Subject: Folding quadcopter frame, 300 a year

We fit out survey and inspection drones, and we need a folding quadcopter frame, supplied bare, that one person can carry to site and open without tools or loose parts.

It measures 1200 mm diagonally over the arm tips and swings 30 inch propellers, with at least 50 mm between discs. Take-off mass is 15 kg: 3.8 kg of power units, 5 kg of batteries, 4 kg of payload, the rest frame. Each power unit peaks at 158 N. It clamps on a plain round 35 mm tube end with a 3 mm cross hole 20 mm from the tip. Its two 4.5 mm leads and a signal lead must stay connected when folded.

Folded and standing on its own feet, the frame must fit 800 x 700 mm and 650 mm high. It must stand on a 20 degree slope and survive a landing at three times its weight. Payloads clamp to two 12 mm round rails at 168 mm centres and need 300 mm of free height below.

Batteries, up to 130 mm wide, 95 mm high and 210 mm long together, are changed by hand from front or rear. Our boards use M3 holes on 30.5 and 45 mm squares, in a stack up to 70 mm tall. Pilots must see from above which way is front. Work is outdoors, from -20 to +50 °C, in sun and drizzle.

We aim to pay about 600 euro a frame. We know you as a small-batch machining shop with no lay-up room, and we can put no more than 1,500 euro into dedicated tooling.

## Design

**What the brief comes down to**

- Hover: 15 kg × 9.81 / 4 = 37 N per arm.
- Peak: 158 N at the cross hole, 396 mm out from the fold axis, is 63 N m. This sizes the hinge.
- Ground: a 0.95 kg power unit and the arm's own weight put 3.9 N m on the hinge the other way.
- Landing: 3 × 15 kg × 9.81 / 4 = 110 N per leg.
- Mass: 15 - 3.8 - 5 - 4 leaves 2.2 kg for the frame.

**Which way the arms fold**

1. *Arms fold down, like umbrella ribs.* Plug-in arms would be loose parts with leads to unplug. Arms folding level would run into each other: neighbouring hinges are 260 mm apart and an arm reaches 416 mm past its own, so the hinges would need different heights. Arms folding up would stand about 930 mm high, and thrust would pull on the lock with 63 N m / 22 mm = 2.9 kN. Folding down, thrust presses the arm on a solid stop and the lock carries only weight: 3.9 N m / 22 mm = 177 N, or 531 N in a 3 g landing.

2. *Fold axis 184 mm from the centre and 512 mm up; 85 degrees of travel from 5 degrees above level.* The hanging tip stays 98 mm off the ground. The arm then hangs 10 degrees outward, against a rubber buffer on the tray's corner. Hanging plumb, it would run into the tray.

**A body without a mould**

3. *A flat-sheet box, 278 mm square and 48 mm deep.* A moulded shell needs lay-up and moulds, which the shop and the tooling money rule out. Two 2 mm plates and four 1.5 mm walls are routed from bought sheet. The laminate to order is T300 carbon-epoxy; the parts list books it under the stock heading phenolic laminate.

4. *The hinge blocks space the plates.* The hinge moment becomes 63 N m / 46 mm = 1370 N of shear in each plate. Two 5 mm pegs per block face carry it, so the M3 screws needn't locate anything.

5. *A formed ASA cover, 38 mm high.* Boards standing on the bottom plate get 82 mm. An injection mould would take more than the tooling money; vacuum forming needs one simple tool. ASA stands sunlight. A sunken arrow marks the front. Black on black it would be lost, so a white panel of 84 x 42 mm surrounds it, in ASA too, so that heat moves both alike.

**Keeping thrust out of the lock**

6. *Arm tube, 35 x 33 mm, 407 mm long.* At the socket's mouth the moment is 158 N × 340 mm = 54 N m; over 883 mm³ that is 61 MPa. The same tube in aluminium would weigh about 50 g more per arm, 200 g of a 2.2 kg budget.

7. *Socket and block in 7075.* The socket's forked beak meets the block's bulkhead 17.8 mm above the axis: 63 N m / 17.8 mm = 3.54 kN on 46 mm², or 77 MPa. The 6 mm pivot pin, hardened 420 stainless, puts about 60 MPa on the more heavily loaded cheek. Flanged bronze bushes carry the turning and leave 0.1 mm of end play.

8. *A red lever with a hook.* It laps 2.2 mm over a hardened pin in the beak. The hook's face is an arc about the lever's pivot, so load neither opens nor wedges it. An eccentric pivot bolt shifts it 0.4 mm either way to take up tolerances and wear.

9. *The leads pass through the hinge.* A duct of 18 x 10 mm under the latch and a window of 18 x 9 mm in the socket lead them over the round hub into the tube.

**Standing on a slope**

10. *Struts splayed 20 degrees, skids at 570 mm centres.* With the centre of mass as high as 550 mm, it tips at arctan(285 / 550) = 27 degrees. Vertical struts from the same sockets would give a 226 mm track and tip at 12.
    - In the 20 x 18 mm strut, a landing puts 110 N × 159 mm = 17.5 N m on 270 mm³, 65 MPa, without counting the tray's help.
    - The skid, loaded at the middle of its foam sleeve, takes 110 N × 194 mm = 21 N m at the tee, or 79 MPa.
    - Two screws of each leg socket enter standoffs, which pass load to the top plate.

**Batteries by hand, in frost**

11. *A slide-out plate rather than straps on a fixed tray.* The pack is strapped on outside the frame, then pushed home. Two ring-pull plungers lock it. The guides are alike at both ends, so the plate enters from front or rear and one part serves both sides.

12. *Floating acetal guides.* Between posts 110 mm apart, acetal shrinks about 0.48 mm from 20 to -20 °C. Slots 0.6 mm longer than the posts' 5 mm spigots allow it; held fast, the guide would bow in the heat.

13. *Rails in rubber grommets under the tray.* At 3 g, 4 kg gives each 12 x 10 mm rail 59 N × 204 mm / 4 = 3 N m, or 34 MPa.

**Making 300 a year**

- Plates, walls, tray, battery plate: routed; edges sanded and sealed. Relief circles clear the cutter's radius where tabs meet walls.
- Arms, struts, skids, rails: bought tube, sawn; the arms and struts are drilled in a jig.
- Blocks, arm sockets, latches, tray clamps and caps: milled 7075. Leg sockets, hangers, tube nuts: milled 6061. Tees: turned, then milled.
- Pins, bushes, standoffs, posts: turned. Pivot pins are hardened and ground.
- Guides: milled acetal. Cover: vacuum formed and trimmed. Front panel: routed from white ASA sheet. Sleeves: cut from foam tube. Buffers: sawn from EPDM bar and slotted. Latch springs: coiled.
- Bought: screws, nuts, press nuts, dowels, plungers, rings, grommets, warning labels.

**Order of assembly**

1. Press the flange nuts into the bottom plate; fit leg sockets, standoffs and struts.
2. Build each arm into its block with latch, eccentric and spring. With the arm against its upper stop, turn the eccentric until the hook just falls home, then lock its nut. Screw the unit down.
3. Bond the buffers to the tray. Build tray, tray clamps, hangers, guides, battery plate, posts and rails on the bench. Lift the bay between the struts, screw the posts from inside the box and close the clamp caps.
4. Fit skids with tees and sleeves.
5. Stand the walls in their slots with a band round them, then add the top plate, with the cover's press nuts already in it, and the cover, with its front panel bonded on. Stick a warning label on each arm tube, beside the socket.

With its motor and leads off, a damaged arm tube comes out with three screws and the top plate still on. A hinge block needs the top plate off.

**Check against the brief**

- 1200 mm over the tips: met, 2 × (184 + 416) mm.
- Disc gap: met, 58 mm with upright rotor axes at the cross holes, 87 mm at the tips. If the motors lean in with the arms, 50 mm remains for discs up to 80 mm above the tube's axis.
- Folded size: met, 704 x 612 x 580 mm.
- Frame mass 2.2 kg: this is the design figure, but the pieces add up to an estimated 2.49 kg. On that estimate it is missed by 0.29 kg. Battery and payload are fixed by the brief, so the frame itself must lose this weight before release; where it can be spared has to be worked out against the loads above. The model still has the excess.
- 158 N thrust and 3 g landing: stresses as above, to be tested. If one skid takes the whole landing, strut and skid see 130 and 158 MPa. If screw friction takes none of the shear, the short upper pegs press the laminate at about 200 MPa. All these have to be set against the strengths of the ordered sheet and tube before release.
- Slope: met against tipping, 27 degrees for the 20 asked. Not sliding takes a friction of tan 20° = 0.36 under the foam, to be tested on wet ground.
- Motor end and rail sizes: met, 35 mm tube with a 3 mm hole 20 mm from the tip, 12 mm rails at 168 mm centres.
- Height under the rails: met, 349 mm below the hangers.
- Batteries: met, 150 mm between guides and 109 mm high, on a 240 mm plate that enters from either end.
- Boards: met, both hole squares and 82 mm of height.
- Front marking: met, by the white panel on the cover's front slope, with the arrow left black. At 10 m the eye parts about 3 mm; the arrow is 16 mm long and the panel 84 mm wide. How far off they can be made out is to be tested.
- No tools or loose parts: met, the arms latch as they are raised by hand, and are released by levers that stay on the frame.
- Carried by one person: met, an estimated 2.49 kg, or 6.3 kg with power units.
- Leads: they fit, the two thick ones taking 9 of the 18 mm width; flexing to be tested.
- Temperature and weather: guide movement allowed for, the rest to be tested. Drizzle can enter by the top plate's lever slots and spare holes; plugs and a shield or coating for the boards have to be settled first.
- 600 euro: not costed. Flat sheet, sawn tube and unhanded parts serve it. The tooling limit isn't costed either; the formed cover serves it. Both need pricing before release.

A hazard I don't accept:
- The fold has no damper. On the bare metal stop, an arm that slips from the hand with its motor on could put an estimated 20 kN on the pivot, mark the stop and crush fingers between socket and block. So a rubber buffer on each tray corner catches the tube 5 degrees ahead of that stop. The fall brings 3.9 N m × (sin 5° + sin 80°) = 4.2 J, which over the buffer's 12 mm is 350 N on average. The closing hinge can still pinch, so a label on each arm tube says to keep fingers out and hold the tube until it hangs. Whether the rubber stops the arm within its 12 mm, in frost too, and the blow left on tray and pivot are to be tested.

Weak spots I accept:
- If the hook's dry PTFE film wears off, the lever force may rise from about 14 to 43 N with the motor hanging on it.
- The locked battery plate can move an estimated 1.1 mm in the frame, the price of guides that float.

design.py (build123d, millimetres) builds the pieces and their assembly, and ends with product, the parts list, where each made piece names the folder of its shop programs. Its other words: bodies: what moves as one, the first standing still; joins: how the copies of a body hold; joints: a tree, each at 0 in the pose drawn; after: joints that move first; holds_by: the pair that keeps a setting, or hand, or load; stops: copies that meet at the end of a range; springs: their two ends; order: each copy with the way it comes from, and how far; show: about six seconds of the product at work; comes_out: pulls right out; carries: the load of its use; yearly: how many are made in a year; spec: the ratings, loads, sizes and flows of such a product; tools: tool points with their payload. Part 1 of 2:

FILE: design.py
"""Folding carbon quadcopter frame, 1200 mm, sold without motor mounts or electronics."""

import math

from build123d import *


# The laminate to order is T300 carbon-epoxy with 3K twill faces: sheet laid up 0/90/+-45, tube roll-wrapped with 70% of its fibre lengthwise.
CARBON = "phenolic laminate"

# Threads: pitch by size, and the clearance holes
PITCH = {3: 0.5, 4: 0.7, 6: 1.0}
M3_CLEAR, M4_CLEAR = 3.2, 4.2
M3_WIDE = 3.6  # in sawn tubes and the formed cover, which stray more
TAP_DEPTH = 7
LEAD_IN, PIN_LEAD_IN = 0.5, 0.3

# Centre box
PLATE_W, PLATE_T = 278, 2
TOP_Z, BOX_H = 542, 44
BOTTOM_Z = TOP_Z - BOX_H - 2 * PLATE_T
CORNER_R = 181.5  # the cut corners are arcs about the centre
ARM_ANGLES = (225, 315, 45, 135)
WALL_AT, WALL_L, WALL_T = 136, 223, 1.5
TAB_AT, TAB_W, TAB_RELIEF = 53.5, 10, 2
TAB_SLOT = (11.2, 1.7)
REAR_WINDOW = (110, 24)  # for the battery plugs
HATCH_W, HATCH_FLAT = 150, 80  # access opening under the cover
VENT, VENT_AT = (48, 52), 66  # lead and cooling openings in the bottom plate
BOARD_PATTERNS = (30.5, 45)  # flight controller and power board
PORT_SIZE, PORT_X, PORT_Y = (9, 13), 15, 118
SPARE_D = 3
SPARE_HOLES = [(-15, -123.5), (3.5, -123.5), (-6, -114), (-41, -113), (41, -113), (-15, 123.5), (3.5, 123.5),
               *[(i * x, j * y) for x, y in ((126, 15), (101, 19)) for i in (-1, 1) for j in (-1, 1)]]
AERIAL_D, AERIAL_HOLES = 4.5, [(-35, 123.5), (29, 123.5), (37.5, 123.5)]
MAST_D, MAST_HOLES = 6, [(-118.5, 0), (118.5, 0), (-25.5, 123.5)]
SPACER_D, SPACER_TAP = 6, 10.5

# Cover
COVER_H, COVER_W, COVER_FLAT, COVER_TOP = 38, 191, 117, 91
COVER_SHEET, COVER_WALL, COVER_DRAFT, COVER_SLOPE = 2, 1.5, 3, 19
COVER_CORNER, COVER_RIDGE, COVER_EDGE, COVER_LIP = 6, 14, 3, 1.5
EAR_X, EAR_Y, EAR_R, EAR_ANGLE = 101.5, 61.5, 4.5, 52
NOTCH_W, NOTCH_H = 5, 4.5
ARROW_Y, ARROW_W, ARROW_L, ARROW_DEPTH = -72, 15.5, 16, 0.4
PANEL, PANEL_Y, PANEL_R, PANEL_T = (84, 42), 1, 5, 1  # white, about the arrow
PRESS_NUT_HOLE, PRESS_NUT_D, PRESS_NUT_H = 4.25, 5.56, 1.5  # for the KFS2-M3 broaching nut

# Hinge: x runs outward from the fold axis, z up
PIVOT_R, PIVOT_Z, PIVOT_D = 184, 512, 6
DIHEDRAL, FOLD = 5, 85  # the rubber buffer catches the arm 5 degrees ahead of the block's stop
BLOCK_W, CHANNEL_W = 33, 21
BLOCK_TOP = TOP_Z - PLATE_T - PIVOT_Z
BLOCK_BOTTOM = BLOCK_TOP - BOX_H
BLOCK_REAR, BLOCK_FRONT, CHEEK_H = -54.5, -3.5, 15
BLOCK_ROWS, BLOCK_SCREW_Y = (-49.5, -28.5, -7.5), 13.5
CHEEK_R, CHEEK_EDGE = 5.9, 0.8
INSIDE_R, CHANNEL_R = 3.2, 4.2
STOP_X, WEB_REAR, BRIDGE_REAR = -17.5, -21, -28  # the bulkhead takes the thrust from the socket's beak
DUCT, DUCT_ROOF, DUCT_FLARE = (18, 10), 4.5, 1  # leads the motor wires through the bulkhead, under the latch
BAR_FRONT, BAR_REAR, BAR_BOTTOM = -36, -44, 17  # carries the spring plug
WINDOW_AT, WINDOW = (-41.5, 5.5), (20, 19)  # takes the wires' cable tie
POCKETS, POCKET_DEPTH = [((-39, 6), (14, 38)), ((-29, 6), (24, 22))], 4.5  # place and size, between the screws
PEG_X, PEG_D, PEG_PLAY, PEG_TOP, PEG_BOTTOM, PEG_SEAT = -39, 5, 0.06, 1, 1.8, 1.2  # locate the block and take its shear into the plates
PIVOT_HEAD, PIVOT_PLAY, PIVOT_SHORT = (7.5, 1.5), 0.03, 0.2  # the shank is short so that its screw clamps the cheeks
PIVOT_L = BLOCK_W - PIVOT_SHORT
PIVOT_RELIEF, DRIVER_SLOT = (5.6, 1), (1, 0.8)  # diameter and width; width and depth
BUSH_D, BUSH_L, BUSH_PRESS, FLANGE_D, FLANGE_T, END_PLAY = 8, 5, 0.03, 11, 1, 0.1
BUSH_BORE = 6.02  # closes to 6 when the bush is pressed in

# Latch
LATCH_AT, LATCH_SWING = (-22.5, 11), 22
LATCH_T, LATCH_GAP, LATCH_BOSS, LATCH_FLOOR = 7, 7.4, 4.3, 6.1
LEVER_FRONT, LEVER_BACK, LEVER_TOP, LEVER_SLOT_W = -18.8, -23.2, 45, 8.6
CATCH_AT, CATCH_D, CATCH_L, CATCH_HOLE, CATCH_VENT = (-13.5, 17.5), 4, 16, 4.05, 2
HOOK_LAP, HOOK_PLAY, HOOK_THROAT, HOOK_RAMP, HOOK_CROWN = 2.2, 0.02, 2.6, (18, 1.2), (-12.5, 24.5)
LATCH_PIN_STEPS, ECCENTRIC, LATCH_PIN_PLAY = (6, 5, 4), 0.4, 0.04  # near journal, eccentric, far journal
LATCH_PIN_HEAD, LATCH_PIN_L, LATCH_PIN_TAIL, LATCH_PIN_THREAD = (8, 2), 29, 7, 6  # its tail is threaded M3
LATCH_PIN_SEAT = BLOCK_W / 2 - POCKET_DEPTH
SPRING_Z, SPRING_D, SPRING_WIRE, SPRING_COILS, SPRING_FREE = 22, 4.8, 0.7, 12, 20.5
SPRING_SEAT_D, SPRING_SEAT, PLUG_D, PLUG_L = 5.3, -21, 6, 6
SPRING_FITTED = SPRING_SEAT - BAR_REAR - PLUG_L

# Arm: x runs along the tube from the fold axis
ARM_D, ARM_L, TUBE_WALL, ARM_RISE = 35, 407, 1, 3
TIP_HOLE, TIP_HOLE_D = 20, 3
SOCKET_D, SOCKET_BORE = 39, 35.1
SOCKET_START, SOCKET_FLOOR, SOCKET_END = 6, 11, 58
TONGUE_W = CHANNEL_W - 2 * FLANGE_T - END_PLAY
HUB_R, BEAK_BOTTOM, BEAK_ROOT, BEAK_TOP = 6, 15, 20, 22.3  # the motor wires pass between hub and beak
FORK_W, FORK_END = 8, 0  # for the hook
LUG_START, LUG_W, LUG_OUT, LUG_FILLET = 36, 10, 25.5, 4.2
PINCH_AT, PINCH_OUT, PINCH_SEAT = (41.5, 52.5), 22, 6
SLIT_W, SAW_D, SAW_OUT = 1.2, 40, 32  # the slit runs out on the saw's radius
TUBE_SCREW_AT, TUBE_SCREW_SEAT = 20, 19.2
TUBE_NUT_W, TUBE_NUT_L, TUBE_NUT_T, BOND_LINE = 10, 10, 5.5, 0.05
TUBE_NUT_R = ARM_D / 2 - TUBE_WALL - BOND_LINE

# Landing gear
LEG_D, SPLAY, STRUT_Y = 20, 20, 61
SKID_X, SKID_L = 285, 700
SLEEVE_D, SLEEVE_L, SLEEVE_END, SLEEVE_GRIP = 42, 170, 352, 2
SKID_Z = SLEEVE_D / 2
CUP_D, CUP_BORE, CUP_FLAT, CUP_FLAT_L, CUP_BOLT = 24, 20.2, 23, 16.5, 12  # the sockets of tee and leg socket
TEE_D, TEE_L, TEE_BORE, TEE_FLOOR, TEE_TOP, TEE_SLIT_END = 25, 24.5, 20.05, 18, 41, 9
TEE_SCREW_Z, TEE_SCREW_SEAT = 14, 8.5
LEG_FLANGE_T, LEG_SHOULDER, LEG_MOUTH, LEG_SLIT_END = 3, 9, 38, 14
LEG_FLANGE = [(15.5, -20.5, 5), (15.5, 20.5, 5), (-1, 20.5, 6), (-19.5, 6, 6), (-19.5, -6, 6), (-1, -20.5, 6)]
LEG_BOSS_X, LEG_BOSS_W, LEG_THROUGH = 3, 25, 16
LEG_SCREWS = [(5, -16), (5, 16), (-15, 0)]  # the first two enter standoffs
STRUT_L = 479

# Battery bay and rails
TRAY_W, TRAY_L, TRAY_R, TRAY_Z, TRAY_T = 287, 242, 20, 376, 1.5
TRAY_EAR, BUFFER_AT, BUFFER_W, BUFFER_H, BUFFER_LIP = 96, 174, 24, 16, 6  # the tray's corners reach out to carry the arms' buffers
TRAY_HOLES = (70, 90)
TRAY_WINDOW, TRAY_WINDOW_Y = (130, 100), 36  # under the battery plate
CLAMP_T, CLAMP_GAP, CLAMP_W, CLAMP_SCREW_Y = 6, 1, 38, 16
CLAMP_TAIL, CLAMP_TAIL_W, CLAMP_HEAD, CLAMP_NECK, TRAY_SCREW_X = -31, 14, -8, -16, -24
CAP_EAR, CAP_R, CAP_X, CAP_FILLET = 7.5, 14, 1, 1.6  # thick at the neck, where its screws bend it
CLAMP_Z = TRAY_Z - TRAY_T - CLAMP_T / 2
POST_X, POST_Y = 85, 55
GUIDE_L, GUIDE_H, GUIDE_IN, GUIDE_OUT, GUIDE_WAIST, GUIDE_R = 132, 12.5, 10, 4.5, -2, 2
GUIDE_SLOT, GUIDE_PLAY = (5.6, 5.1), 0.2  # the acetal grows and shrinks freely under the posts' shoulders, and so stays straight
POST_SPIGOT, POST_SPIGOT_L = 5, GUIDE_H + GUIDE_PLAY  # the post reaches through the guide to the tray
FLARE_L, FLARE_LAND, RAMP, RAMP_LAND = 8, 0.5, 30, 0.5  # lead the plate into the groove
RUNNER_OUT, KEEPER_IN, KEEPER_OUT, KEEPER_H, KEEPER_ROOM = -5, 13, 2, 3.4, 13
SCREW_ARCH = (9, 4, 1.6)  # about the tray's face; clears a hanger screw's head
CARRIER_W, CARRIER_L, CARRIER_LIFT, CARRIER_PLAY, CARRIER_R = 158, 240, 7, 0.3, 8
CARRIER_SHOULDER, CARRIER_EAR, CARRIER_RELIEF = 83, 90, 1.6
CARRIER_Z = TRAY_Z + CARRIER_LIFT
SLOT, SLOT_PITCH, SLOT_OUTER, SLOT_ROW = (25, 3.5), 8.6, 70, 44
PULL_SLOT, PULL_Y = (19, 3.5), 107
PLUNGER_X, PLUNGER_Y, PLUNGER_LIFT, PLUNGER_PIN = 82, -113, 4, 4
PLUNGER_HOLE = 5  # the keeper is wide enough for the pin to drop in when frost has shortened the guide
PLUNGER_HEX, PLUNGER_H, PLUNGER_THREAD, PLUNGER_EYE = 10, 3.5, 6, 6.5
PLUNGER_SHANK, PLUNGER_REACH = 5.2, 8.6  # of its thread and its pin, below the hexagon
RING_D, RING_WIRE = 18, 1.8
RAIL_X, RAIL_D, RAIL_L, RAIL_DROP = 84, 12, 256, 13
HANGER_Y, HANGER_W, HANGER_T, HANGER_BORE, HANGER_SCREW_X = 102, 24, 6, 16, 9
GROMMET_D, GROMMET_LIP, GROMMET_GRIP = 19, 1.5, 0.3

SIDES = (-1, 1)
QUARTERS = [(-1, -1), (1, -1), (1, 1), (-1, 1)]
ON_BASE = (Align.CENTER, Align.CENTER, Align.MIN)
UNDER_TOP = (Align.CENTER, Align.CENTER, Align.MAX)


def turned(x, y, angle):
    c, s = math.cos(math.radians(angle)), math.sin(math.radians(angle))
    return x * c - y * s, x * s + y * c


def tan(angle):
    return math.tan(math.radians(angle))


def strut_x(z):
    return SKID_X - (z - SKID_Z) * tan(SPLAY)


def four(x, y):
    return [(i * x, j * y) for i, j in QUARTERS]


def block_screws(rows):
    return [turned(PIVOT_R + x, s * BLOCK_SCREW_Y, a) for a in ARM_ANGLES for x in rows for s in SIDES]


def block_pegs():
    return block_screws([PEG_X])


def leg_screws(screws):
    return [(i * (strut_x(BOTTOM_Z) + x), j * STRUT_Y + y) for i, j in QUARTERS for x, y in screws]


def hanger_screws():
    return [(x + s * HANGER_SCREW_X, y) for x, y in four(RAIL_X, HANGER_Y) for s in SIDES]


def tray_screws():
    return four(strut_x(CLAMP_Z) + TRAY_SCREW_X, STRUT_Y)


def outline(corners):
    """A polygon of (x, y) or (x, y, radius) corners."""
    points = [c[:2] for c in corners]
    if sum(a[0] * b[1] - b[0] * a[1] for a, b in zip(points, points[1:] + points[:1])) < 0:
        points.reverse()
    with BuildSketch() as sketch:
        Polygon(*points, align=None)
        for corner in corners:
            if len(corner) > 2:
                fillet(sketch.vertices().sort_by_distance(corner[:2])[0], corner[2])
    return sketch.sketch


def both_sides(half):
    """Corners on the right, bottom to top, and their mirror image on the left."""
    return half + [(-x, *rest) for x, *rest in reversed(half)]


def octagon(width, flat, radius):
    w, f = width / 2, flat / 2
    return outline(both_sides([(f, -w, radius), (w, -f, radius), (w, f, radius), (f, w, radius)]))


def spun(profile):
    """A solid of revolution about z from (radius, z) points."""
    with BuildPart() as solid:
        with BuildSketch(Plane.XZ):
            add(outline(profile))
        revolve(axis=Axis.Z)
    return solid.part


def tapped_hole(size, depth):
    """A blind thread from z = 0 down, drilled three pitches deeper."""
    core, floor = (size - PITCH[size]) / 2, depth + 3 * PITCH[size]
    return spun([(0, 0), (size / 2, 0), (size / 2, -depth), (core, -depth), (core, -floor), (0, -floor - core / tan(59))])


def socket_bore(d, depth, lead_in=LEAD_IN):
    """A flat-bottomed bore from z = 0 down, with its lead-in."""
    return spun([(0, 0), (d / 2 + lead_in, 0), (d / 2, -lead_in), (d / 2, -depth), (0, -depth)])


def tab_slots(wider=0):
    with BuildSketch() as slots:
        with PolarLocations(WALL_AT, 4), Locations((0, -TAB_AT), (0, TAB_AT)):
            SlotOverall(*[size + 2 * wider for size in TAB_SLOT], rotation=90)
    return slots.sketch


# Centre box

def make_top_plate():
    lever, behind = TOP_Z - PIVOT_Z - LATCH_AT[1], LATCH_AT[0] - LEVER_BACK
    slot_out = PIVOT_R + LEVER_FRONT  # the shut lever rests on this end
    slot_in = PIVOT_R + LATCH_AT[0] - behind / math.cos(math.radians(LATCH_SWING)) - lever * tan(LATCH_SWING)  # ends its swing
    with BuildPart() as plate:
        with BuildSketch() as shape:
            Rectangle(PLATE_W, PLATE_W)
            Circle(CORNER_R, mode=Mode.INTERSECT)
            fillet(shape.vertices(), 3)
            add(octagon(HATCH_W, HATCH_FLAT, 30), mode=Mode.SUBTRACT)
            add(tab_slots(), mode=Mode.SUBTRACT)
            with PolarLocations((slot_in + slot_out) / 2, 4, start_angle=45):
                RectangleRounded(slot_out - slot_in, LEVER_SLOT_W, 0.8, mode=Mode.SUBTRACT)
            with Locations((PORT_X, 3.5 - PORT_Y), (PORT_X, PORT_Y)):
                RectangleRounded(*PORT_SIZE, 0.8, mode=Mode.SUBTRACT)
        extrude(amount=PLATE_T)
        for d, places in ((M3_CLEAR, block_screws(BLOCK_ROWS) + leg_screws(LEG_SCREWS[:2])), (PRESS_NUT_HOLE, four(EAR_X, EAR_Y)),
                          (SPARE_D, SPARE_HOLES), (AERIAL_D, AERIAL_HOLES), (MAST_D, MAST_HOLES)):
            with Locations(*places):
                Hole(d / 2)
        extrude(tab_slots(LEAD_IN), amount=LEAD_IN, taper=45, mode=Mode.SUBTRACT)
        with Locations(*block_pegs()):
            Cylinder(PEG_D / 2, PEG_SEAT, align=ON_BASE, mode=Mode.SUBTRACT)
    return plate.part


def make_bottom_plate():
    hanging_arm = PIVOT_R + ARM_RISE - BLOCK_BOTTOM * tan(DIHEDRAL)
    boards = [p for side in BOARD_PATTERNS for p in four(side / 2, side / 2)]
    with BuildPart() as plate:
        with BuildSketch() as shape:
            Rectangle(PLATE_W, PLATE_W)
            with PolarLocations(hanging_arm, 4, start_angle=45):
                Circle(SOCKET_D / 2 + 1.5, mode=Mode.SUBTRACT)
            fillet(shape.vertices(), 1.5)
            add(tab_slots(), mode=Mode.SUBTRACT)
            with PolarLocations(VENT_AT, 4):
                RectangleRounded(*VENT, 20, mode=Mode.SUBTRACT)
        extrude(amount=PLATE_T)
        for d, places in ((M3_CLEAR, block_screws(BLOCK_ROWS[:2]) + leg_screws(LEG_SCREWS[:2]) + four(POST_X, POST_Y) + boards),
                          (PRESS_NUT_HOLE, leg_screws(LEG_SCREWS[2:])), (PEG_D, block_pegs())):
            with Locations(*places):
                Hole(d / 2)
        extrude(Pos(0, 0, PLATE_T) * tab_slots(LEAD_IN), amount=-LEAD_IN, taper=45, mode=Mode.SUBTRACT)
    return plate.part


def wall_shape():
    with BuildSketch() as wall:
        Rectangle(WALL_L, BOX_H)
        with GridLocations(2 * TAB_AT, 0, 2, 1):
            RectangleRounded(TAB_W, BOX_H + 2 * PLATE_T, LEAD_IN)
            with GridLocations(TAB_W + TAB_RELIEF, BOX_H, 2, 2):
                Circle(TAB_RELIEF / 2, mode=Mode.SUBTRACT)  # clears the cutter's radius at the tab's root
    return wall.sketch


def make_side_wall():
    with BuildPart() as wall:
        extrude(wall_shape(), amount=WALL_T)
    return wall.part


def make_rear_wall():
    with BuildPart() as wall:
        extrude(wall_shape(), amount=WALL_T)
        with BuildSketch():
            RectangleRounded(*REAR_WINDOW, 6)
        extrude(amount=WALL_T, mode=Mode.SUBTRACT)
    return wall.part


def spacer(length, spigot=0):
    r, c = SPACER_D / 2, PIN_LEAD_IN
    foot = [(POST_SPIGOT / 2 - c, 0), (POST_SPIGOT / 2, c), (POST_SPIGOT / 2, spigot), (r, spigot)] if spigot else [(r - c, 0), (r, c)]
    with BuildPart() as rod:
        add(spun([(0, 0), *foot, (r, length - c), (r - c, length), (0, length)]))
        with Locations(Pos(0, 0, length), Rot(180, 0, 0)):
            add(tapped_hole(3, SPACER_TAP), mode=Mode.SUBTRACT)
    return rod.part


def make_standoff():
    return spacer(BOX_H)


def make_post():
    return spacer(BOTTOM_Z - TRAY_Z, POST_SPIGOT_L)


def front_slope():
    """The cover's front slope, from the arrow's base; y runs up the slope."""
    base = (0, ARROW_Y, COVER_H + (ARROW_Y + COVER_TOP / 2) * tan(COVER_SLOPE))
    return Plane(base, x_dir=(1, 0, 0), z_dir=(0, *turned(0, 1, COVER_SLOPE)))


def arrow_shape():
    return outline([(-ARROW_W / 2, 0, 0.4), (0, -ARROW_L, 0.4), (ARROW_W / 2, 0, 0.4)])


def arrow(inset):
    """The sunken triangle on the cover's front slope."""
    with BuildPart() as mark:
        with BuildSketch(front_slope().offset(-inset - ARROW_DEPTH)):
            add(arrow_shape())
        extrude(amount=COVER_WALL)
    return mark.part


def cover_body(inset):
    """The cover's skin, or what lies inset under it: a drafted octagon under a flat-topped pyramid."""
    height, spread = COVER_H - inset, COVER_H * tan(COVER_DRAFT)
    top = COVER_TOP - 2 * inset * tan(COVER_SLOPE / 2)
    with BuildPart() as roof:
        with BuildSketch(Plane.XZ):
            Trapezoid(top + 2 * height / tan(COVER_SLOPE), height, COVER_SLOPE, align=(Align.CENTER, Align.MIN))
        prism = extrude(amount=COVER_W, both=True)
        add(prism, rotation=(0, 0, 90), mode=Mode.INTERSECT)
        fillet([e for e in roof.edges() if e.center().Z > 1], COVER_RIDGE - inset)
    with BuildPart() as body:
        extrude(octagon(COVER_W - 2 * inset, COVER_FLAT - 2 * inset * tan(22.5), COVER_CORNER - inset), amount=COVER_H + spread, taper=COVER_DRAFT)
        add(roof.part, mode=Mode.INTERSECT)
        walls = [f for f in body.faces() if 0 < f.normal_at().Z < 0.2]
        fillet([e for f in walls for e in f.edges() if e.bounding_box().min.Z > 1], COVER_EDGE - inset)
    return body.part


def cover_rim():
    w, f = COVER_W / 2 + COVER_LIP, COVER_FLAT / 2 + COVER_LIP * tan(22.5)
    tip_x, tip_y = EAR_X + EAR_R / tan(EAR_ANGLE / 2), EAR_Y + EAR_R
    upper = [(w, tip_y - (tip_x - w) * tan(EAR_ANGLE), INSIDE_R), (tip_x, tip_y, EAR_R), (w + f - tip_y, tip_y, INSIDE_R), (f, w, COVER_CORNER + COVER_LIP)]
    return outline(both_sides([(x, -y, r) for x, y, r in reversed(upper)] + upper))


def make_cover():
    with BuildPart() as cover:
        add(cover_body(0))
        extrude(cover_rim(), amount=COVER_WALL)
        add(cover_body(COVER_WALL), mode=Mode.SUBTRACT)
        add(arrow(0), mode=Mode.SUBTRACT)
        with BuildSketch(Plane.XZ.offset(COVER_W / 2)):
            SlotOverall(2 * NOTCH_H, NOTCH_W, rotation=90)
        extrude(amount=3 * COVER_WALL, both=True, mode=Mode.SUBTRACT)
        with Locations(*four(EAR_X, EAR_Y)):
            Hole(M3_WIDE / 2)
    return cover.part


def make_front_panel():
    """White, with a window that leaves the arrow black."""
    with BuildPart() as panel:
        with BuildSketch():
            with Locations((0, PANEL_Y)):
                RectangleRounded(*PANEL, PANEL_R)
            add(arrow_shape(), mode=Mode.SUBTRACT)
        extrude(amount=PANEL_T)
    return panel.part


# Hinge

def block_side(top=BLOCK_TOP, bottom=BLOCK_BOTTOM):
    """The cheek's nose and underside stand square to the arm when raised and when 90 degrees lower; the underside is the last stop, behind the buffer."""
    nose, tip = turned(CHEEK_R, -CHEEK_R, DIHEDRAL), turned(CHEEK_R, CHEEK_H, DIHEDRAL)
    return outline([(BLOCK_REAR, bottom), (STOP_X, bottom), (STOP_X, nose[1] + (STOP_X - nose[0]) * tan(DIHEDRAL), INSIDE_R), (*nose, CHEEK_R),
                    (*tip, 1.2), (BLOCK_FRONT, tip[1], INSIDE_R), (BLOCK_FRONT, top), (BLOCK_REAR, top)])


def channel(closed, open_end, width=CHANNEL_W, radius=CHANNEL_R):
    """In plan: a pocket from its closed end at one x, out through another."""
    return outline([(closed, -width / 2, radius), (open_end, -width / 2), (open_end, width / 2), (closed, width / 2, radius)])


def spring_room():
    with BuildSketch() as room:
        with Locations(((BAR_FRONT + BRIDGE_REAR) / 2, 0)):
            RectangleRounded(BRIDGE_REAR - BAR_FRONT, CHANNEL_W, INSIDE_R)
    return room.sketch


def duct(wider=0):
    """On the bulkhead's face."""
    with BuildSketch(Plane.YZ.offset(STOP_X)) as window:
        with Locations((0, DUCT_ROOF - DUCT[1] / 2)):
            RectangleRounded(DUCT[0] + 2 * wider, DUCT[1] + 2 * wider, CHANNEL_R + wider)
    return window.sketch


def hook_angle():
    return math.degrees(math.atan2(CATCH_AT[1] - LATCH_AT[1], CATCH_AT[0] - LATCH_AT[0]))


def on_latch(along, above):
    """A point of the hinge, from the latch's pivot along its line to the catch pin."""
    x, z = turned(along, above, hook_angle())
    return LATCH_AT[0] + x, LATCH_AT[1] + z


def make_hinge_block():
    """Two cheeks and a bulkhead. The latch stands in the bridge above, and the motor wires pass through the duct below it."""
    ahead, behind, (near, _, far) = 2 * CHEEK_R, BLOCK_REAR - 5, LATCH_PIN_STEPS
    pin_x, pin_z = on_latch(0, ECCENTRIC)
    peg = (PEG_D - PEG_PLAY) / 2
    with BuildPart() as block:
        with BuildSketch(Plane.XZ):
            add(block_side())
        extrude(amount=BLOCK_W / 2, both=True)
        sides = block.faces().filter_by(Axis.Y)
        chamfer([e for f in sides for e in f.edges() if BLOCK_BOTTOM + 1 < e.center().Z < BLOCK_TOP - 1 and e.center().X > BLOCK_REAR + 1], CHEEK_EDGE)
        with BuildSketch(Plane.XZ), Locations(WINDOW_AT):
            RectangleRounded(*WINDOW, INSIDE_R)
        extrude(amount=BLOCK_W / 2, both=True, mode=Mode.SUBTRACT)
        with BuildSketch(Plane.XZ.offset(BLOCK_W / 2), Plane.XZ.offset(POCKET_DEPTH - BLOCK_W / 2)):
            for at, size in POCKETS:
                with Locations(at):
                    RectangleRounded(*size, INSIDE_R)
        extrude(amount=-POCKET_DEPTH, mode=Mode.SUBTRACT)
        with Locations((STOP_X, 0, 0)):
            Box(ahead - STOP_X, CHANNEL_W, 2 * BOX_H, align=(Align.MIN, Align.CENTER, Align.CENTER), mode=Mode.SUBTRACT)
        with BuildSketch(Plane(Rot(0, -DIHEDRAL, 0))):  # the lead-in between the cheeks
            add(outline([(CHEEK_R - LEAD_IN, s * CHANNEL_W / 2) for s in SIDES] + [(CHEEK_R + LEAD_IN, -s * (CHANNEL_W / 2 + 2 * LEAD_IN)) for s in SIDES]))
        extrude(amount=BLOCK_TOP, both=True, mode=Mode.SUBTRACT)
        with Locations((STOP_X, 0, LATCH_FLOOR)):
            Box(STOP_X - BAR_FRONT, LATCH_GAP, BOX_H, align=(Align.MAX, Align.CENTER, Align.MIN), mode=Mode.SUBTRACT)
        with BuildSketch(Plane.XY.offset(BAR_BOTTOM)):
            add(channel(BAR_REAR, behind))
            add(spring_room())
        extrude(amount=BLOCK_TOP - BAR_BOTTOM, mode=Mode.SUBTRACT)
        for closed, roof in ((BRIDGE_REAR, BAR_BOTTOM), (WEB_REAR, DUCT_ROOF)):
            with BuildSketch(Plane.XY.offset(BLOCK_BOTTOM)):
                add(channel(closed, behind))
            extrude(amount=roof - BLOCK_BOTTOM, mode=Mode.SUBTRACT)
        extrude(duct(), amount=BRIDGE_REAR - STOP_X, mode=Mode.SUBTRACT)
        extrude(duct(DUCT_FLARE), amount=-DUCT_FLARE, taper=45, mode=Mode.SUBTRACT)
        with Locations(Pos(0, BLOCK_W / 2, 0) * Rot(-90, 0, 0)):
            add(socket_bore(PIVOT_D, BLOCK_W, PIN_LEAD_IN), mode=Mode.SUBTRACT)
        with Locations(Pos(pin_x, LATCH_PIN_SEAT, pin_z) * Rot(-90, 0, 0)):
            add(socket_bore(near, LATCH_PIN_SEAT, PIN_LEAD_IN), mode=Mode.SUBTRACT)
            Hole(far / 2)
        with Locations(Pos(BAR_REAR, 0, SPRING_Z) * Rot(0, -90, 0)):
            Cylinder(PLUG_D / 2, BAR_FRONT - BAR_REAR, align=UNDER_TOP, mode=Mode.SUBTRACT)  # M6
        for face, rows, high in ((Pos(0, 0, BLOCK_TOP), BLOCK_ROWS, PEG_TOP), (Pos(0, 0, BLOCK_BOTTOM) * Rot(180, 0, 0), BLOCK_ROWS[:2], PEG_BOTTOM)):
            with Locations(*[face * Pos(x, s * BLOCK_SCREW_Y) for x in rows for s in SIDES]):
                add(tapped_hole(3, TAP_DEPTH), mode=Mode.SUBTRACT)
            with Locations(*[face * Pos(PEG_X, s * BLOCK_SCREW_Y) for s in SIDES]):
                add(spun([(0, 0), (peg, 0), (peg, high - PIN_LEAD_IN), (peg - PIN_LEAD_IN, high), (0, high)]))
    return block.part


def on_arm(x, z):
    """A point of the hinge, in the raised arm's own directions."""
    return turned(x, z, -DIHEDRAL)


def beak_side():
    """The beak carries the catch pin, and its end is the upper stop: thrust presses it on the bulkhead, so that the latch carries no flight load."""
    def end(z):
        return STOP_X / math.cos(math.radians(DIHEDRAL)) + z * tan(DIHEDRAL), z

    return outline([(SOCKET_START, BEAK_BOTTOM), (SOCKET_START, BEAK_ROOT), (-2, BEAK_ROOT, 6), (-9, BEAK_TOP, 6), (*end(BEAK_TOP), 1), (*end(BEAK_BOTTOM), 2)])


def hub_side():
    with BuildSketch() as side:
        Circle(HUB_R)
        Rectangle(SOCKET_START, 2 * HUB_R, align=(Align.MIN, Align.CENTER))
    return side.sketch


def wire_window():
    """In the socket's end wall, between hub and beak."""
    with BuildSketch(Plane.YZ.offset(SOCKET_START)) as window:
        with Locations((0, (HUB_R + BEAK_BOTTOM) / 2)):
            RectangleRounded(DUCT[0], BEAK_BOTTOM - HUB_R, INSIDE_R)
    return window.sketch


def socket_mouth():
    """Barrel and pinch lug, seen along the tube."""
    with BuildSketch() as mouth:
        Circle(SOCKET_D / 2)
        Rectangle(LUG_W, LUG_OUT, align=(Align.CENTER, Align.MAX))
        fillet([v for v in mouth.vertices() if 1 - LUG_OUT < v.Y < -1], LUG_FILLET)
    return mouth.sketch


def make_arm_socket():
    across = Plane.YZ.shift_origin((0, 0, ARM_RISE))
    catch_x, catch_z = on_arm(*CATCH_AT)
    with BuildPart() as socket:
        with BuildSketch(across.offset(SOCKET_START)):
            Circle(SOCKET_D / 2)
        extrude(amount=LUG_START - SOCKET_START)
        with BuildSketch(across.offset(LUG_START)):
            add(socket_mouth())
        extrude(amount=SOCKET_END - LUG_START)
        with BuildSketch(Plane.XZ):
            add(hub_side())
            add(beak_side())
        extrude(amount=TONGUE_W / 2, both=True)
        with Locations((FORK_END, 0, BEAK_BOTTOM)):
            Box(SOCKET_D, FORK_W, SOCKET_D, align=(Align.MAX, Align.CENTER, Align.MIN), mode=Mode.SUBTRACT)
        with Locations(*[Rot(90 * s, 0, 0) * Pos(0, 0, TONGUE_W / 2) for s in SIDES]):
            add(socket_bore(BUSH_D, TONGUE_W, PIN_LEAD_IN), mode=Mode.SUBTRACT)
        with Locations(Pos(catch_x, TONGUE_W / 2, catch_z) * Rot(-90, 0, 0)):
            add(socket_bore(CATCH_HOLE, (TONGUE_W + CATCH_L) / 2, PIN_LEAD_IN), mode=Mode.SUBTRACT)
            Hole(CATCH_VENT / 2)
        with Locations(across.offset(SOCKET_END)):
            add(socket_bore(SOCKET_BORE, SOCKET_END - SOCKET_FLOOR), mode=Mode.SUBTRACT)
        extrude(wire_window(), amount=SOCKET_FLOOR - SOCKET_START, mode=Mode.SUBTRACT)
        with BuildSketch(Plane.XZ):
            with Locations((SOCKET_END, ARM_RISE - SAW_OUT)):
                SlotCenterToCenter(2 * (SOCKET_END - LUG_START), SAW_D)
        extrude(amount=SLIT_W / 2, both=True, mode=Mode.SUBTRACT)
        with Locations(*[Pos(x, LUG_W / 2, ARM_RISE - PINCH_OUT) * Rot(-90, 0, 0) for x in PINCH_AT]):
            Cylinder(PINCH_SEAT / 2, LUG_W, align=ON_BASE, mode=Mode.SUBTRACT)
            Cylinder(M3_CLEAR / 2, LUG_W / 2, align=UNDER_TOP, mode=Mode.SUBTRACT)
            Hole(1.5)
        with Locations((TUBE_SCREW_AT, 0, ARM_RISE + TUBE_SCREW_SEAT)):
            Cylinder(PINCH_SEAT / 2, 2, align=ON_BASE, mode=Mode.SUBTRACT)
            Hole(M3_CLEAR / 2, depth=4)
    return socket.part


def make_latch():
    """The hook's face is an arc about the pivot, so that no load on the arm turns it; its ramp lets the catch pin lift it as the arm is raised."""
    radius = math.dist(CATCH_AT, LATCH_AT) + CATCH_D / 2 + HOOK_PLAY
    nose, root = (on_latch(math.sqrt(radius ** 2 - above ** 2), above) for above in (-HOOK_LAP, HOOK_THROAT))
    front, back, low = LATCH_AT[0] + LATCH_BOSS, LATCH_AT[0] - LATCH_BOSS, LATCH_AT[1] - LATCH_BOSS
    corners = [(*nose, 0.3), (*on_latch(radius + 0.5, -HOOK_LAP), 0.5), (*on_latch(*HOOK_RAMP), 1.5), (*HOOK_CROWN, 4), (LEVER_FRONT, BLOCK_TOP - 2.5, 1.6),
               (LEVER_FRONT, LEVER_TOP - 5.5, 8), (LEVER_BACK - 1, LEVER_TOP, 2), (LEVER_BACK - 4, LEVER_TOP - 3, 2), (LEVER_BACK, LEVER_TOP - 7, 4),
               (LEVER_BACK, SPRING_Z - 4.5, 3), (back, LATCH_AT[1] + 2, 4), (back, low, 4.2), (front, low, 4.2),
               (front, root[1] - (root[0] - front) * tan(hook_angle()), 3), (*root, 1.6)]
    with BuildPart() as latch:
        with BuildSketch(Plane.XZ) as side:
            with BuildLine():
                Polyline(*[corner[:2] for corner in corners])
                RadiusArc(root, nose, radius)
            make_face()
            for *at, r in corners:
                fillet(side.vertices().sort_by_distance(tuple(at))[0], r)
        extrude(amount=LATCH_T / 2, both=True)
        with Locations(Pos(LATCH_AT[0], LATCH_T / 2, LATCH_AT[1]) * Rot(-90, 0, 0)):
            add(socket_bore(LATCH_PIN_STEPS[1], LATCH_T, PIN_LEAD_IN), mode=Mode.SUBTRACT)
        with Locations(Pos(SPRING_SEAT, 0, SPRING_Z) * Rot(0, -90, 0)):
            Cylinder(SPRING_SEAT_D / 2, LATCH_BOSS, align=ON_BASE, mode=Mode.SUBTRACT)
    return latch.part


def slotted_head(d, high):
    with BuildPart() as head:
        add(spun([(0, 0), (d / 2, 0), (d / 2, high - LEAD_IN), (d / 2 - LEAD_IN, high), (0, high)]))
        with Locations((0, 0, high)):
            Box(d, *DRIVER_SLOT, align=UNDER_TOP, mode=Mode.SUBTRACT)
    return head.part


def latch_pin_shoulders():
    """How far below the head the eccentric begins and ends."""
    return LATCH_PIN_SEAT - LATCH_GAP / 2 - 0.1, LATCH_PIN_SEAT + LATCH_GAP / 2 - 0.1


def make_latch_pin():
    """An eccentric bolt: a quarter turn either way draws the hook in or lets it out, and its nut locks the setting. The slot points along the throw."""
    (near, middle, far), (first, second) = [(d - LATCH_PIN_PLAY) / 2 for d in LATCH_PIN_STEPS], latch_pin_shoulders()
    tail, c = LATCH_PIN_TAIL - LATCH_PIN_L, PIN_LEAD_IN
    with BuildPart() as pin:
        add(slotted_head(*LATCH_PIN_HEAD))
        add(spun([(0, 0), (near, 0), (near, -first), (far, -first), (far, tail + c), (far - c, tail),
                  (1.5, tail), (1.5, c - LATCH_PIN_L), (1.5 - c, -LATCH_PIN_L), (0, -LATCH_PIN_L)]))
        with Locations((ECCENTRIC, 0, -first)):
            Cylinder(middle, second - first, align=UNDER_TOP)
    return pin.part


def make_pivot_pin():
    """The shank passes through both cheeks, and a screw in its end draws the head down."""
    r, neck, relief = (PIVOT_D - PIVOT_PLAY) / 2, PIVOT_RELIEF[0] / 2, PIVOT_RELIEF[1]
    with BuildPart() as pin:
        add(slotted_head(*PIVOT_HEAD))
        add(spun([(0, 0), (neck, 0), (neck, -relief), (r, -relief), (r, LEAD_IN - PIVOT_L), (r - LEAD_IN, -PIVOT_L), (0, -PIVOT_L)]))
        with Locations(Pos(0, 0, -PIVOT_L) * Rot(180, 0, 0)):
            add(tapped_hole(3, TAP_DEPTH), mode=Mode.SUBTRACT)
    return pin.part


def make_bush():
    r, bore, flange = (BUSH_D + BUSH_PRESS) / 2, BUSH_BORE / 2, FLANGE_D / 2
    with BuildPart() as bush:
        add(spun([(bore, -BUSH_L), (r - 0.3, -BUSH_L), (r, 0.5 - BUSH_L), (r, 0), (flange, 0), (flange, FLANGE_T - LEAD_IN), (flange - LEAD_IN, FLANGE_T),
                  (bore + PIN_LEAD_IN, FLANGE_T), (bore, FLANGE_T - PIN_LEAD_IN)]))
    return bush.part


def tube(d, length, wall=TUBE_WALL):
    with BuildPart() as stock:
        Cylinder(d / 2, length, align=ON_BASE)
        Hole(d / 2 - wall)
    return stock.part


def make_latch_spring():
    return tube(SPRING_D, SPRING_FITTED, SPRING_WIRE)


def make_arm_tube():
    with BuildPart() as arm:
        add(tube(ARM_D, ARM_L))
        with Locations(Pos(0, 0, ARM_L - TIP_HOLE) * Rot(0, 90, 0)):
            Hole(TIP_HOLE_D / 2)  # keeps the buyer's motor mount from turning
        with Locations(Pos(-ARM_D / 2, 0, TUBE_SCREW_AT - SOCKET_FLOOR) * Rot(0, 90, 0)):
            Hole(M3_WIDE / 2, depth=3)
    return arm.part


def tube_nut_section():
    with BuildSketch() as section:
        Circle(TUBE_NUT_R)
        with Locations((0, TUBE_NUT_R - TUBE_NUT_T)):
            Rectangle(TUBE_NUT_W, 2 * TUBE_NUT_T, align=(Align.CENTER, Align.MIN), mode=Mode.INTERSECT)
        fillet(section.vertices(), 1)
    return section.sketch


def make_tube_nut():
    """A saddle about the tube's axis, bonded inside it: the thin walls of socket and tube can't carry a thread."""
    with BuildPart() as saddle:
        extrude(tube_nut_section(), amount=TUBE_NUT_L / 2, both=True)
        with Locations(Rot(90, 0, 0)):
            Hole(1.5, depth=ARM_D)  # M3
    return saddle.part


# Landing gear

def strut_seat():
    """Where the strut ends in the leg socket, along its axis from the bottom plate."""
    return (BOTTOM_Z - SKID_Z) / math.cos(math.radians(SPLAY)) - TEE_FLOOR - STRUT_L


def cup_cuts(depth, slit):
    """What makes a strut's socket of a round boss whose mouth is at z = 0: bore, slit, two flats and the bolt's hole along x."""
    with BuildPart() as cuts:
        add(socket_bore(CUP_BORE, depth))
        Box(SLIT_W, 2 * CUP_D, slit, align=UNDER_TOP)
        with GridLocations(CUP_FLAT + 1, 0, 2, 1):
            Box(1, 2 * CUP_D, CUP_FLAT_L, align=UNDER_TOP)
        with Locations((0, 0, -CUP_BOLT)):
            Cylinder(M3_CLEAR / 2, CUP_D, rotation=(0, 90, 0))
    return cuts.part


def leg_boss():
    half = LEG_BOSS_W / 2
    with BuildSketch() as boss:
        with Locations((LEG_BOSS_X, 0)):
            Circle(half)
            Rectangle(LEG_FLANGE[0][0] - LEG_BOSS_X, LEG_BOSS_W, align=(Align.MIN, Align.CENTER))
    return boss.sketch


def make_leg_socket():
    """The flange lies on z = 0, and the socket leans toward +x."""
    leaning = Plane(Rot(0, SPLAY, 0))
    with BuildPart() as socket:
        extrude(leg_boss(), amount=LEG_MOUTH / 2)
        split(bisect_by=leaning.offset(LEG_SHOULDER), keep=Keep.BOTTOM)
        extrude(outline(LEG_FLANGE), amount=LEG_FLANGE_T)
        with BuildSketch(leaning.offset(LEG_SHOULDER)):
            Circle(CUP_D / 2)
        extrude(amount=LEG_MOUTH - LEG_SHOULDER)
        with Locations(leaning.location * Pos(0, 0, LEG_MOUTH) * Rot(0, 0, 90)):
            add(cup_cuts(LEG_MOUTH - strut_seat(), LEG_MOUTH - LEG_SLIT_END), mode=Mode.SUBTRACT)
        with Locations(leaning):
            Hole(LEG_THROUGH / 2)
        with Locations(*LEG_SCREWS):
            Hole(M3_CLEAR / 2, depth=LEG_FLANGE_T)
    return socket.part


def tee_side():
    r = TEE_D / 2
    with BuildSketch() as side:
        Circle(r)
        Rectangle(TEE_D, TEE_TOP, align=(Align.CENTER, Align.MIN))
    return side.sketch


def make_tee():
    """The slit runs down into the skid's bore, so the screw in the neck pinches the skid, and the bolt above it the strut."""
    ball = TEE_D / math.sqrt(2)
    with BuildPart() as tee:
        Sphere(ball, arc_size1=0, align=ON_BASE, rotation=(0, 0, 45))  # a turned shoulder between ring and socket
        Cylinder(ball, TEE_D, align=UNDER_TOP, rotation=(0, 0, 45))
        Cylinder(CUP_D / 2, TEE_TOP, align=ON_BASE)
        with BuildSketch(Plane.XZ):
            add(tee_side())
            Circle(TEE_BORE / 2, mode=Mode.SUBTRACT)
        extrude(amount=TEE_L / 2, both=True, mode=Mode.INTERSECT)
        with Locations(Pos(0, TEE_L / 2, 0) * Rot(-90, 0, 0), Pos(0, -TEE_L / 2, 0) * Rot(90, 0, 0)):
            add(socket_bore(TEE_BORE, 1), mode=Mode.SUBTRACT)
        with Locations((0, 0, TEE_TOP)):
            add(cup_cuts(TEE_TOP - TEE_FLOOR, TEE_TOP - TEE_SLIT_END), mode=Mode.SUBTRACT)
        with Locations(Pos(TEE_SCREW_SEAT, 0, TEE_SCREW_Z) * Rot(0, 90, 0)):
            Cylinder(PINCH_SEAT / 2, TEE_SCREW_SEAT, align=ON_BASE, mode=Mode.SUBTRACT)
            Cylinder(M3_CLEAR / 2, TEE_SCREW_SEAT, align=UNDER_TOP, mode=Mode.SUBTRACT)
            Hole(1.5)
    return tee.part


def strut_holes():
    """The lower hole runs along x, the upper one along y."""
    return TEE_TOP - CUP_BOLT - TEE_FLOOR, STRUT_L + strut_seat() - LEG_MOUTH + CUP_BOLT


def make_strut():
    lower, upper = strut_holes()
    with BuildPart() as strut:
        add(tube(LEG_D, STRUT_L))
        with Locations(Pos(0, 0, lower) * Rot(0, 90, 0), Pos(0, 0, upper) * Rot(90, 0, 0)):
            Hole(M3_WIDE / 2)
    return strut.part


def make_skid():
    return tube(LEG_D, SKID_L)


def make_sleeve():
    return tube(SLEEVE_D, SLEEVE_L, (SLEEVE_D - LEG_D + SLEEVE_GRIP) / 2)


# Battery bay and rails

def tray_plan():
    """Each corner ends in an edge square to its arm, for the buffer."""
    side = TRAY_W / 2
    upper = [(side, BUFFER_AT * math.sqrt(2) - side, TRAY_R), (*turned(BUFFER_AT, BUFFER_W / 2 + 2, 45), 2), (TRAY_EAR, TRAY_L / 2, 10)]
    return outline(both_sides([(x, -y, r) for x, y, r in reversed(upper)] + upper))


def make_tray():
    with BuildPart() as tray:
        with BuildSketch():
            add(tray_plan())
            with Locations((0, TRAY_WINDOW_Y)):
                RectangleRounded(*TRAY_WINDOW, 30, mode=Mode.SUBTRACT)
        extrude(amount=TRAY_T)
        with Locations(*four(POST_X, POST_Y), *hanger_screws(), *four(*TRAY_HOLES)):
            Hole(M3_CLEAR / 2)
        with Locations(*tray_screws()):
            Hole(M4_CLEAR / 2)
    return tray.part


def make_buffer():
    """Slotted onto the tray's edge, which is at x = 0. Its face lies along the hanging arm tube."""
    hang, half, slot = 90 + DIHEDRAL - FOLD, BUFFER_H / 2, TRAY_T / 2
    tube_at = PIVOT_R + (PIVOT_Z - TRAY_Z + slot) * tan(hang) - (ARM_D / 2 - ARM_RISE) / math.cos(math.radians(hang))
    reach, lean = tube_at - BUFFER_AT, half * tan(hang)
    with BuildPart() as buffer:
        with BuildSketch(Plane.XZ):
            add(outline([(-BUFFER_LIP, -half, 1), (reach + lean, -half, 2), (reach - lean, half, 2), (-BUFFER_LIP, half, 1),
                         (-BUFFER_LIP, slot), (0, slot), (0, -slot), (-BUFFER_LIP, -slot)]))
        extrude(amount=BUFFER_W / 2, both=True)
    return buffer.part


def make_battery_plate():
    w, end, stop = CARRIER_W / 2, CARRIER_L / 2, -GUIDE_L / 2
    slots = [(s * (SLOT_OUTER - k * SLOT_PITCH), row * SLOT_ROW) for row in range(-2, 3) for s in SIDES for k in range(8 if abs(row) == 2 else 7)]
    with BuildPart() as plate:
        with BuildSketch():
            add(outline(both_sides([(CARRIER_EAR, -end, CARRIER_R - 2), (CARRIER_EAR, PLUNGER_Y + 7, CARRIER_R), (CARRIER_SHOULDER, PLUNGER_Y + 22, CARRIER_R),
                                    (CARRIER_SHOULDER, stop, 0.5), (w, stop), (w, end, CARRIER_R)])))
            with Locations(*[(s * w, stop + CARRIER_RELIEF) for s in SIDES]):
                Circle(CARRIER_RELIEF, mode=Mode.SUBTRACT)  # lets the shoulder meet the guide
            with Locations(*slots):
                SlotOverall(*SLOT, rotation=90, mode=Mode.SUBTRACT)
            with GridLocations(0, 2 * PULL_Y, 1, 2):
                SlotOverall(*PULL_SLOT, mode=Mode.SUBTRACT)
        extrude(amount=PLATE_T)
        with Locations(*[(s * PLUNGER_X, PLUNGER_Y) for s in SIDES]):
            Hole(PLUNGER_THREAD / 2 + 0.1)
    return plate.part


def both_ends(half):
    """Corners on the side of +y, and their mirror image."""
    return half + [(x, -y, *rest) for x, y, *rest in reversed(half)]


def guide_plan():
    shoulder, end = GUIDE_L / 2, TRAY_L / 2
    return outline(both_ends([
        (GUIDE_WAIST, POST_Y - 12, 6), (GUIDE_OUT, POST_Y - 5, GUIDE_R), (GUIDE_OUT, shoulder, GUIDE_R), (RUNNER_OUT, shoulder, INSIDE_R),
        (RUNNER_OUT, HANGER_Y - 6, 6), (KEEPER_OUT, HANGER_Y + 6, 6), (KEEPER_OUT, end, 1), (-KEEPER_IN, end, 1),
        (-KEEPER_IN, HANGER_Y, 6), (-GUIDE_IN, HANGER_Y - 8, 6)]))


def groove_side():
    """Along the guide: the groove for the plate, flared at both mouths."""
    roof, mouth = CARRIER_LIFT + PLATE_T + CARRIER_PLAY, GUIDE_H - FLARE_LAND
    return outline(both_sides([(GUIDE_L / 2 + 5, CARRIER_LIFT), (GUIDE_L / 2 + 5, mouth), (GUIDE_L / 2, mouth), (GUIDE_L / 2 - FLARE_L, roof)]))


def post_slots():
    with BuildSketch() as slots:
        with GridLocations(0, 2 * POST_Y, 1, 2):
            SlotOverall(*GUIDE_SLOT, rotation=90)
    return slots.sketch


def make_guide():
    """Alike at both ends, so that the plate goes in and locks from either. A runner carries it to the tray's edge, where a ramp lifts the
    plunger into its keeper. The runner only lies on the tray: a payload that bends the tray leaves the keeper on the pin."""
    end, keepers = TRAY_L / 2, [(PLUNGER_X - POST_X, s * PLUNGER_Y) for s in SIDES]
    with BuildPart() as guide:
        extrude(guide_plan(), amount=GUIDE_H)
        with BuildSketch(Plane.YZ):
            add(outline(both_sides([(end, 0), (end, RAMP_LAND), (end - (CARRIER_LIFT - RAMP_LAND) / tan(RAMP), CARRIER_LIFT),
                                    (GUIDE_L / 2, CARRIER_LIFT), (GUIDE_L / 2, GUIDE_H)])))
            with GridLocations(2 * HANGER_Y, 0, 2, 1):
                RectangleRounded(*SCREW_ARCH, mode=Mode.SUBTRACT)
        extrude(amount=2 * KEEPER_IN, both=True, mode=Mode.INTERSECT)
        with BuildSketch(Plane.YZ.offset(CARRIER_W / 2 + CARRIER_PLAY - POST_X)):
            add(groove_side())
        extrude(amount=-GUIDE_IN, mode=Mode.SUBTRACT)
        with BuildSketch(Plane.XY.offset(KEEPER_H)):  # room for the plunger's nut
            for x, y in keepers:
                SlotCenterPoint((x, math.copysign(end, y)), (x, y), KEEPER_ROOM)
        extrude(amount=GUIDE_H, mode=Mode.SUBTRACT)
        with Locations(*keepers):
            Hole(PLUNGER_HOLE / 2)
        extrude(post_slots(), amount=GUIDE_H, mode=Mode.SUBTRACT)
    return guide.part


def clamp_plan():
    return outline(both_ends([(-CLAMP_GAP / 2, CLAMP_W / 2, 0.5), (CLAMP_HEAD, CLAMP_W / 2, 1.5), (CLAMP_HEAD, CLAMP_SCREW_Y - 3, CAP_FILLET),
                              (CLAMP_NECK, CLAMP_TAIL_W / 2, 6), (CLAMP_TAIL, CLAMP_TAIL_W / 2, 5)]))


def make_tray_clamp():
    with BuildPart() as clamp:
        extrude(clamp_plan(), amount=CLAMP_T / 2, both=True)
        Cylinder(LEG_D / 2, LEG_D, rotation=(0, -SPLAY, 0), mode=Mode.SUBTRACT)
        with Locations((TRAY_SCREW_X, 0)):
            Hole(2)  # M4
        with Locations(*[Pos(0, s * CLAMP_SCREW_Y, 0) * Rot(0, 90, 0) for s in SIDES]):
            Hole(1.5)  # M3
    return clamp.part


def cap_plan():
    with BuildSketch() as plan:
        with Locations((CAP_X, 0)):
            Circle(CAP_R)
        split(bisect_by=Plane.YZ.offset(CAP_X))
        with Locations((CLAMP_GAP / 2, 0)):
            RectangleRounded(CAP_EAR, CLAMP_W, 0.5, align=(Align.MIN, Align.CENTER))
        fillet([v for v in plan.vertices() if 1 < abs(v.Y) < CLAMP_SCREW_Y and v.X > CAP_EAR], CAP_FILLET)
    return plan.sketch


def make_clamp_cap():
    with BuildPart() as cap:
        extrude(cap_plan(), amount=CLAMP_T / 2, both=True)
        Cylinder(LEG_D / 2, LEG_D, rotation=(0, -SPLAY, 0), mode=Mode.SUBTRACT)
        with Locations(*[Pos(0, s * CLAMP_SCREW_Y, 0) * Rot(0, 90, 0) for s in SIDES]):
            Hole(M3_CLEAR / 2)
    return cap.part


def hanger_side():
    with BuildSketch() as side:
        Circle(HANGER_W / 2)
        Rectangle(HANGER_W, RAIL_DROP, align=(Align.CENTER, Align.MIN))
    return side.sketch

def make_hanger():
    """About the rail's axis, which is z; +y is toward the tray."""
    with BuildPart() as hanger:
        extrude(hanger_side(), amount=HANGER_T / 2, both=True)
        with Locations(Pos(0, 0, HANGER_T / 2), Pos(0, 0, -HANGER_T / 2) * Rot(180, 0, 0)):
            add(socket_bore(HANGER_BORE, HANGER_T), mode=Mode.SUBTRACT)
        with Locations(*[Pos(s * HANGER_SCREW_X, RAIL_DROP, 0) * Rot(-90, 0, 0) for s in SIDES]):
            add(tapped_hole(3, TAP_DEPTH), mode=Mode.SUBTRACT)
    return hanger.part


def make_rail():
    return tube(RAIL_D, RAIL_L)


# Bought parts

def make_grommet():
    bore, groove, lip, inner, outer = (RAIL_D - GROMMET_GRIP) / 2, (HANGER_BORE + GROMMET_GRIP) / 2, GROMMET_D / 2, HANGER_T / 2, HANGER_T / 2 + GROMMET_LIP
    return spun([(bore, -outer, 0.5), (lip, -outer, 1), (lip, -inner), (groove, -inner), (groove, inner), (lip, inner), (lip, outer, 1), (bore, outer, 0.5)])


def make_plunger_body():
    with BuildPart() as body:
        with BuildSketch():
            RegularPolygon(PLUNGER_HEX / 2, 6, major_radius=False)
        extrude(amount=PLUNGER_H)
        add(spun([(0, 0), (6, 0), (6, PLUNGER_H - 0.8), (4.8, PLUNGER_H), (0, PLUNGER_H)]), mode=Mode.INTERSECT)
        Cylinder(PLUNGER_THREAD / 2, PLUNGER_SHANK, align=UNDER_TOP)
        Hole(PLUNGER_PIN / 2 + 0.03)
    return body.part


def make_plunger_pin():
    r, tip, top = PLUNGER_PIN / 2, -PLUNGER_REACH, PLUNGER_EYE + 3
    with BuildPart() as pin:
        add(spun([(0, tip), (r - 0.5, tip), (r, tip + 0.5), (r, PLUNGER_H), (3, PLUNGER_H), (3, top, 1), (0, top)]))
        with Locations(Pos(0, 0, PLUNGER_EYE) * Rot(90, 0, 0)):
            Hole(1.5)
    return pin.part


def make_pull_ring():
    with BuildPart() as ring:
        Torus((RING_D - RING_WIRE) / 2, RING_WIRE / 2)
    return ring.part


def screw(d, length, button=False):
    """ISO 4762 socket cap screw, or ISO 7380 button head."""
    head, high, key = {(3, False): (5.5, 3, 2.5), (4, False): (7, 4, 3), (3, True): (5.7, 1.65, 2), (6, True): (10.5, 3.3, 4)}[d, button]
    r, tip = d / 2, 0.12 * d
    with BuildPart() as part:
        with BuildSketch(Plane.XZ):
            with BuildLine():
                shank = Polyline((0, high), (0, -length), (r - tip, -length), (r, tip - length), (r, 0), (head / 2, 0), (head / 2, high * (0.15 if button else 0.9)))
                if button:
                    crown = RadiusArc(shank @ 1, (0.65 * key, high), -0.6 * head)
                else:
                    crown = Line(shank @ 1, (head / 2 - 0.1 * high, high))
                Line(crown @ 1, shank @ 0)
            make_face()
        revolve(axis=Axis.Z)
        with BuildSketch(Plane.XY.offset(high)):
            RegularPolygon(key / 2, 6, major_radius=False)
        extrude(amount=-0.55 * high, mode=Mode.SUBTRACT)
    return part.part


def make_pivot_screw():
    """ISO 7380-2 flanged button head, M3 x 6."""
    with BuildPart() as part:
        add(screw(3, 6, button=True))
        Cylinder(6.9 / 2, 0.7, align=ON_BASE)
    return part.part


def nut(d, flats, high, collar=0):
    """ISO 4035 thin nut, or with its collar an ISO 10511 nylon-insert nut."""
    with BuildPart() as part:
        with BuildSketch():
            RegularPolygon(flats / 2, 6, major_radius=False)
        extrude(amount=high)
        if collar:
            Cylinder(flats / 2 - 0.15, high + collar, align=ON_BASE)
        Hole(d / 2)
    return part.part


def dowel(d, length):
    """ISO 8734 hardened pin, m6."""
    r, c = d / 2, d / 10
    return spun([(0, 0), (r - c, 0), (r, c), (r, length - c), (r - c, length), (0, length)])


def make_press_nut():
    shank = PRESS_NUT_HOLE / 2 + 0.02  # its knurl, 4.68 across, cuts its own grooves in the laminate
    return spun([(1.5, -PRESS_NUT_H), (shank, -PRESS_NUT_H), (shank, 0), (PRESS_NUT_D / 2, 0), (PRESS_NUT_D / 2, PRESS_NUT_H), (1.5, PRESS_NUT_H)])


# Places

UPSIDE_DOWN, TO_X, TO_Y, FROM_Y = Rot(180, 0, 0), Rot(0, 90, 0), Rot(-90, 0, 0), Rot(90, 0, 0)
HINGES = [Rot(0, 0, a) * Pos(PIVOT_R, 0, PIVOT_Z) for a in ARM_ANGLES]
ARMS = [h * Rot(0, -DIHEDRAL, 0) for h in HINGES]
LATCH_PINS = [h * Pos(LATCH_AT[0], 0, LATCH_AT[1]) * Rot(0, 90 - hook_angle(), 0) * Pos(-ECCENTRIC, 0, 0) * TO_Y for h in HINGES]
LEGS = [Pos(0, j * STRUT_Y, 0) * Rot(0, 0, 90 - 90 * i) for i, j in QUARTERS]  # +x is outward
LEG_SOCKETS = [leg * Pos(strut_x(BOTTOM_Z), 0, BOTTOM_Z) * UPSIDE_DOWN for leg in LEGS]
TEES = [leg * Pos(SKID_X, 0, SKID_Z) * Rot(0, -SPLAY, 0) for leg in LEGS]
CLAMPS = [leg * Pos(strut_x(CLAMP_Z), 0, CLAMP_Z) for leg in LEGS]
LEG_BOLTS = [*[s * Rot(0, SPLAY, 0) * Pos(0, 0, LEG_MOUTH - CUP_BOLT) * TO_Y for s in LEG_SOCKETS], *[t * Pos(0, 0, TEE_TOP - CUP_BOLT) * TO_X for t in TEES]]
WALLS = [Rot(0, 0, a) * Pos(0, WALL_T / 2 - WALL_AT, TOP_Z - PLATE_T - BOX_H / 2) * FROM_Y for a in (0, 90, 270, 180)]
RAIL_Z = TRAY_Z - TRAY_T - RAIL_DROP
HANGERS = [Pos(x, y, RAIL_Z) * FROM_Y for x, y in four(RAIL_X, HANGER_Y)]
BUFFERS = [Rot(0, 0, a) * Pos(BUFFER_AT, 0, TRAY_Z - TRAY_T / 2) for a in ARM_ANGLES]
PLUNGERS = [Pos(s * PLUNGER_X, PLUNGER_Y, CARRIER_Z + PLATE_T) for s in SIDES]
RING_POSES = [(195, 12), (-35, 55)]  # heading and tilt
PINS = [p * Rot(0, 0, heading) for p, (heading, _) in zip(PLUNGERS, RING_POSES)]
RINGS = [p * Pos(0, 0, PLUNGER_EYE) * Rot(0, -tilt, 0) * Pos((RING_D - RING_WIRE) / 2 - 0.3, 0, 0) for p, (_, tilt) in zip(PINS, RING_POSES)]


def copies(piece, places):
    return [place * piece for place in places]


def level(points, z, turn=Location()):
    return [Pos(x, y, z) * turn for x, y in points]


if __name__ == "__main__":
    plate_screw, short_screw = screw(3, 8, button=True), screw(3, 6, button=True)
    cap_screw, short_cap_screw, long_cap_screw = screw(3, 10), screw(3, 8), screw(3, 16)
    lock_nut, press_nut = nut(3, 5.5, 2.4, collar=1.6), make_press_nut()
    assembly = Compound(children=[
        Pos(0, 0, BOTTOM_Z) * make_bottom_plate(),  # Bottom plate-1
        Pos(0, 0, TOP_Z - PLATE_T) * make_top_plate(),  # Top plate-1
        *copies(make_side_wall(), WALLS[:3]),  # Side wall
        WALLS[3] * make_rear_wall(),  # Rear wall-1
        *copies(make_standoff(), level(leg_screws(LEG_SCREWS[:2]), BOTTOM_Z + PLATE_T)),  # Standoff
        *copies(plate_screw, level(block_screws(BLOCK_ROWS) + leg_screws(LEG_SCREWS[:2]), TOP_Z)),  # Top screw
        *copies(plate_screw, level(block_screws(BLOCK_ROWS[:2]), BOTTOM_Z, UPSIDE_DOWN)),  # Bottom screw
        Pos(0, 0, TOP_Z) * make_cover(),  # Cover-1
        Pos(0, 0, TOP_Z) * Location(front_slope()) * make_front_panel(),  # Front panel-1
        *copies(short_screw, level(four(EAR_X, EAR_Y), TOP_Z + COVER_WALL)),  # Cover screw
        *copies(press_nut, level(four(EAR_X, EAR_Y), TOP_Z - PLATE_T, UPSIDE_DOWN)),  # Press nut
        *copies(make_hinge_block(), HINGES),  # Hinge block
        *copies(make_pivot_pin(), [h * TO_Y * Pos(0, 0, BLOCK_W / 2) for h in HINGES]),  # Pivot pin
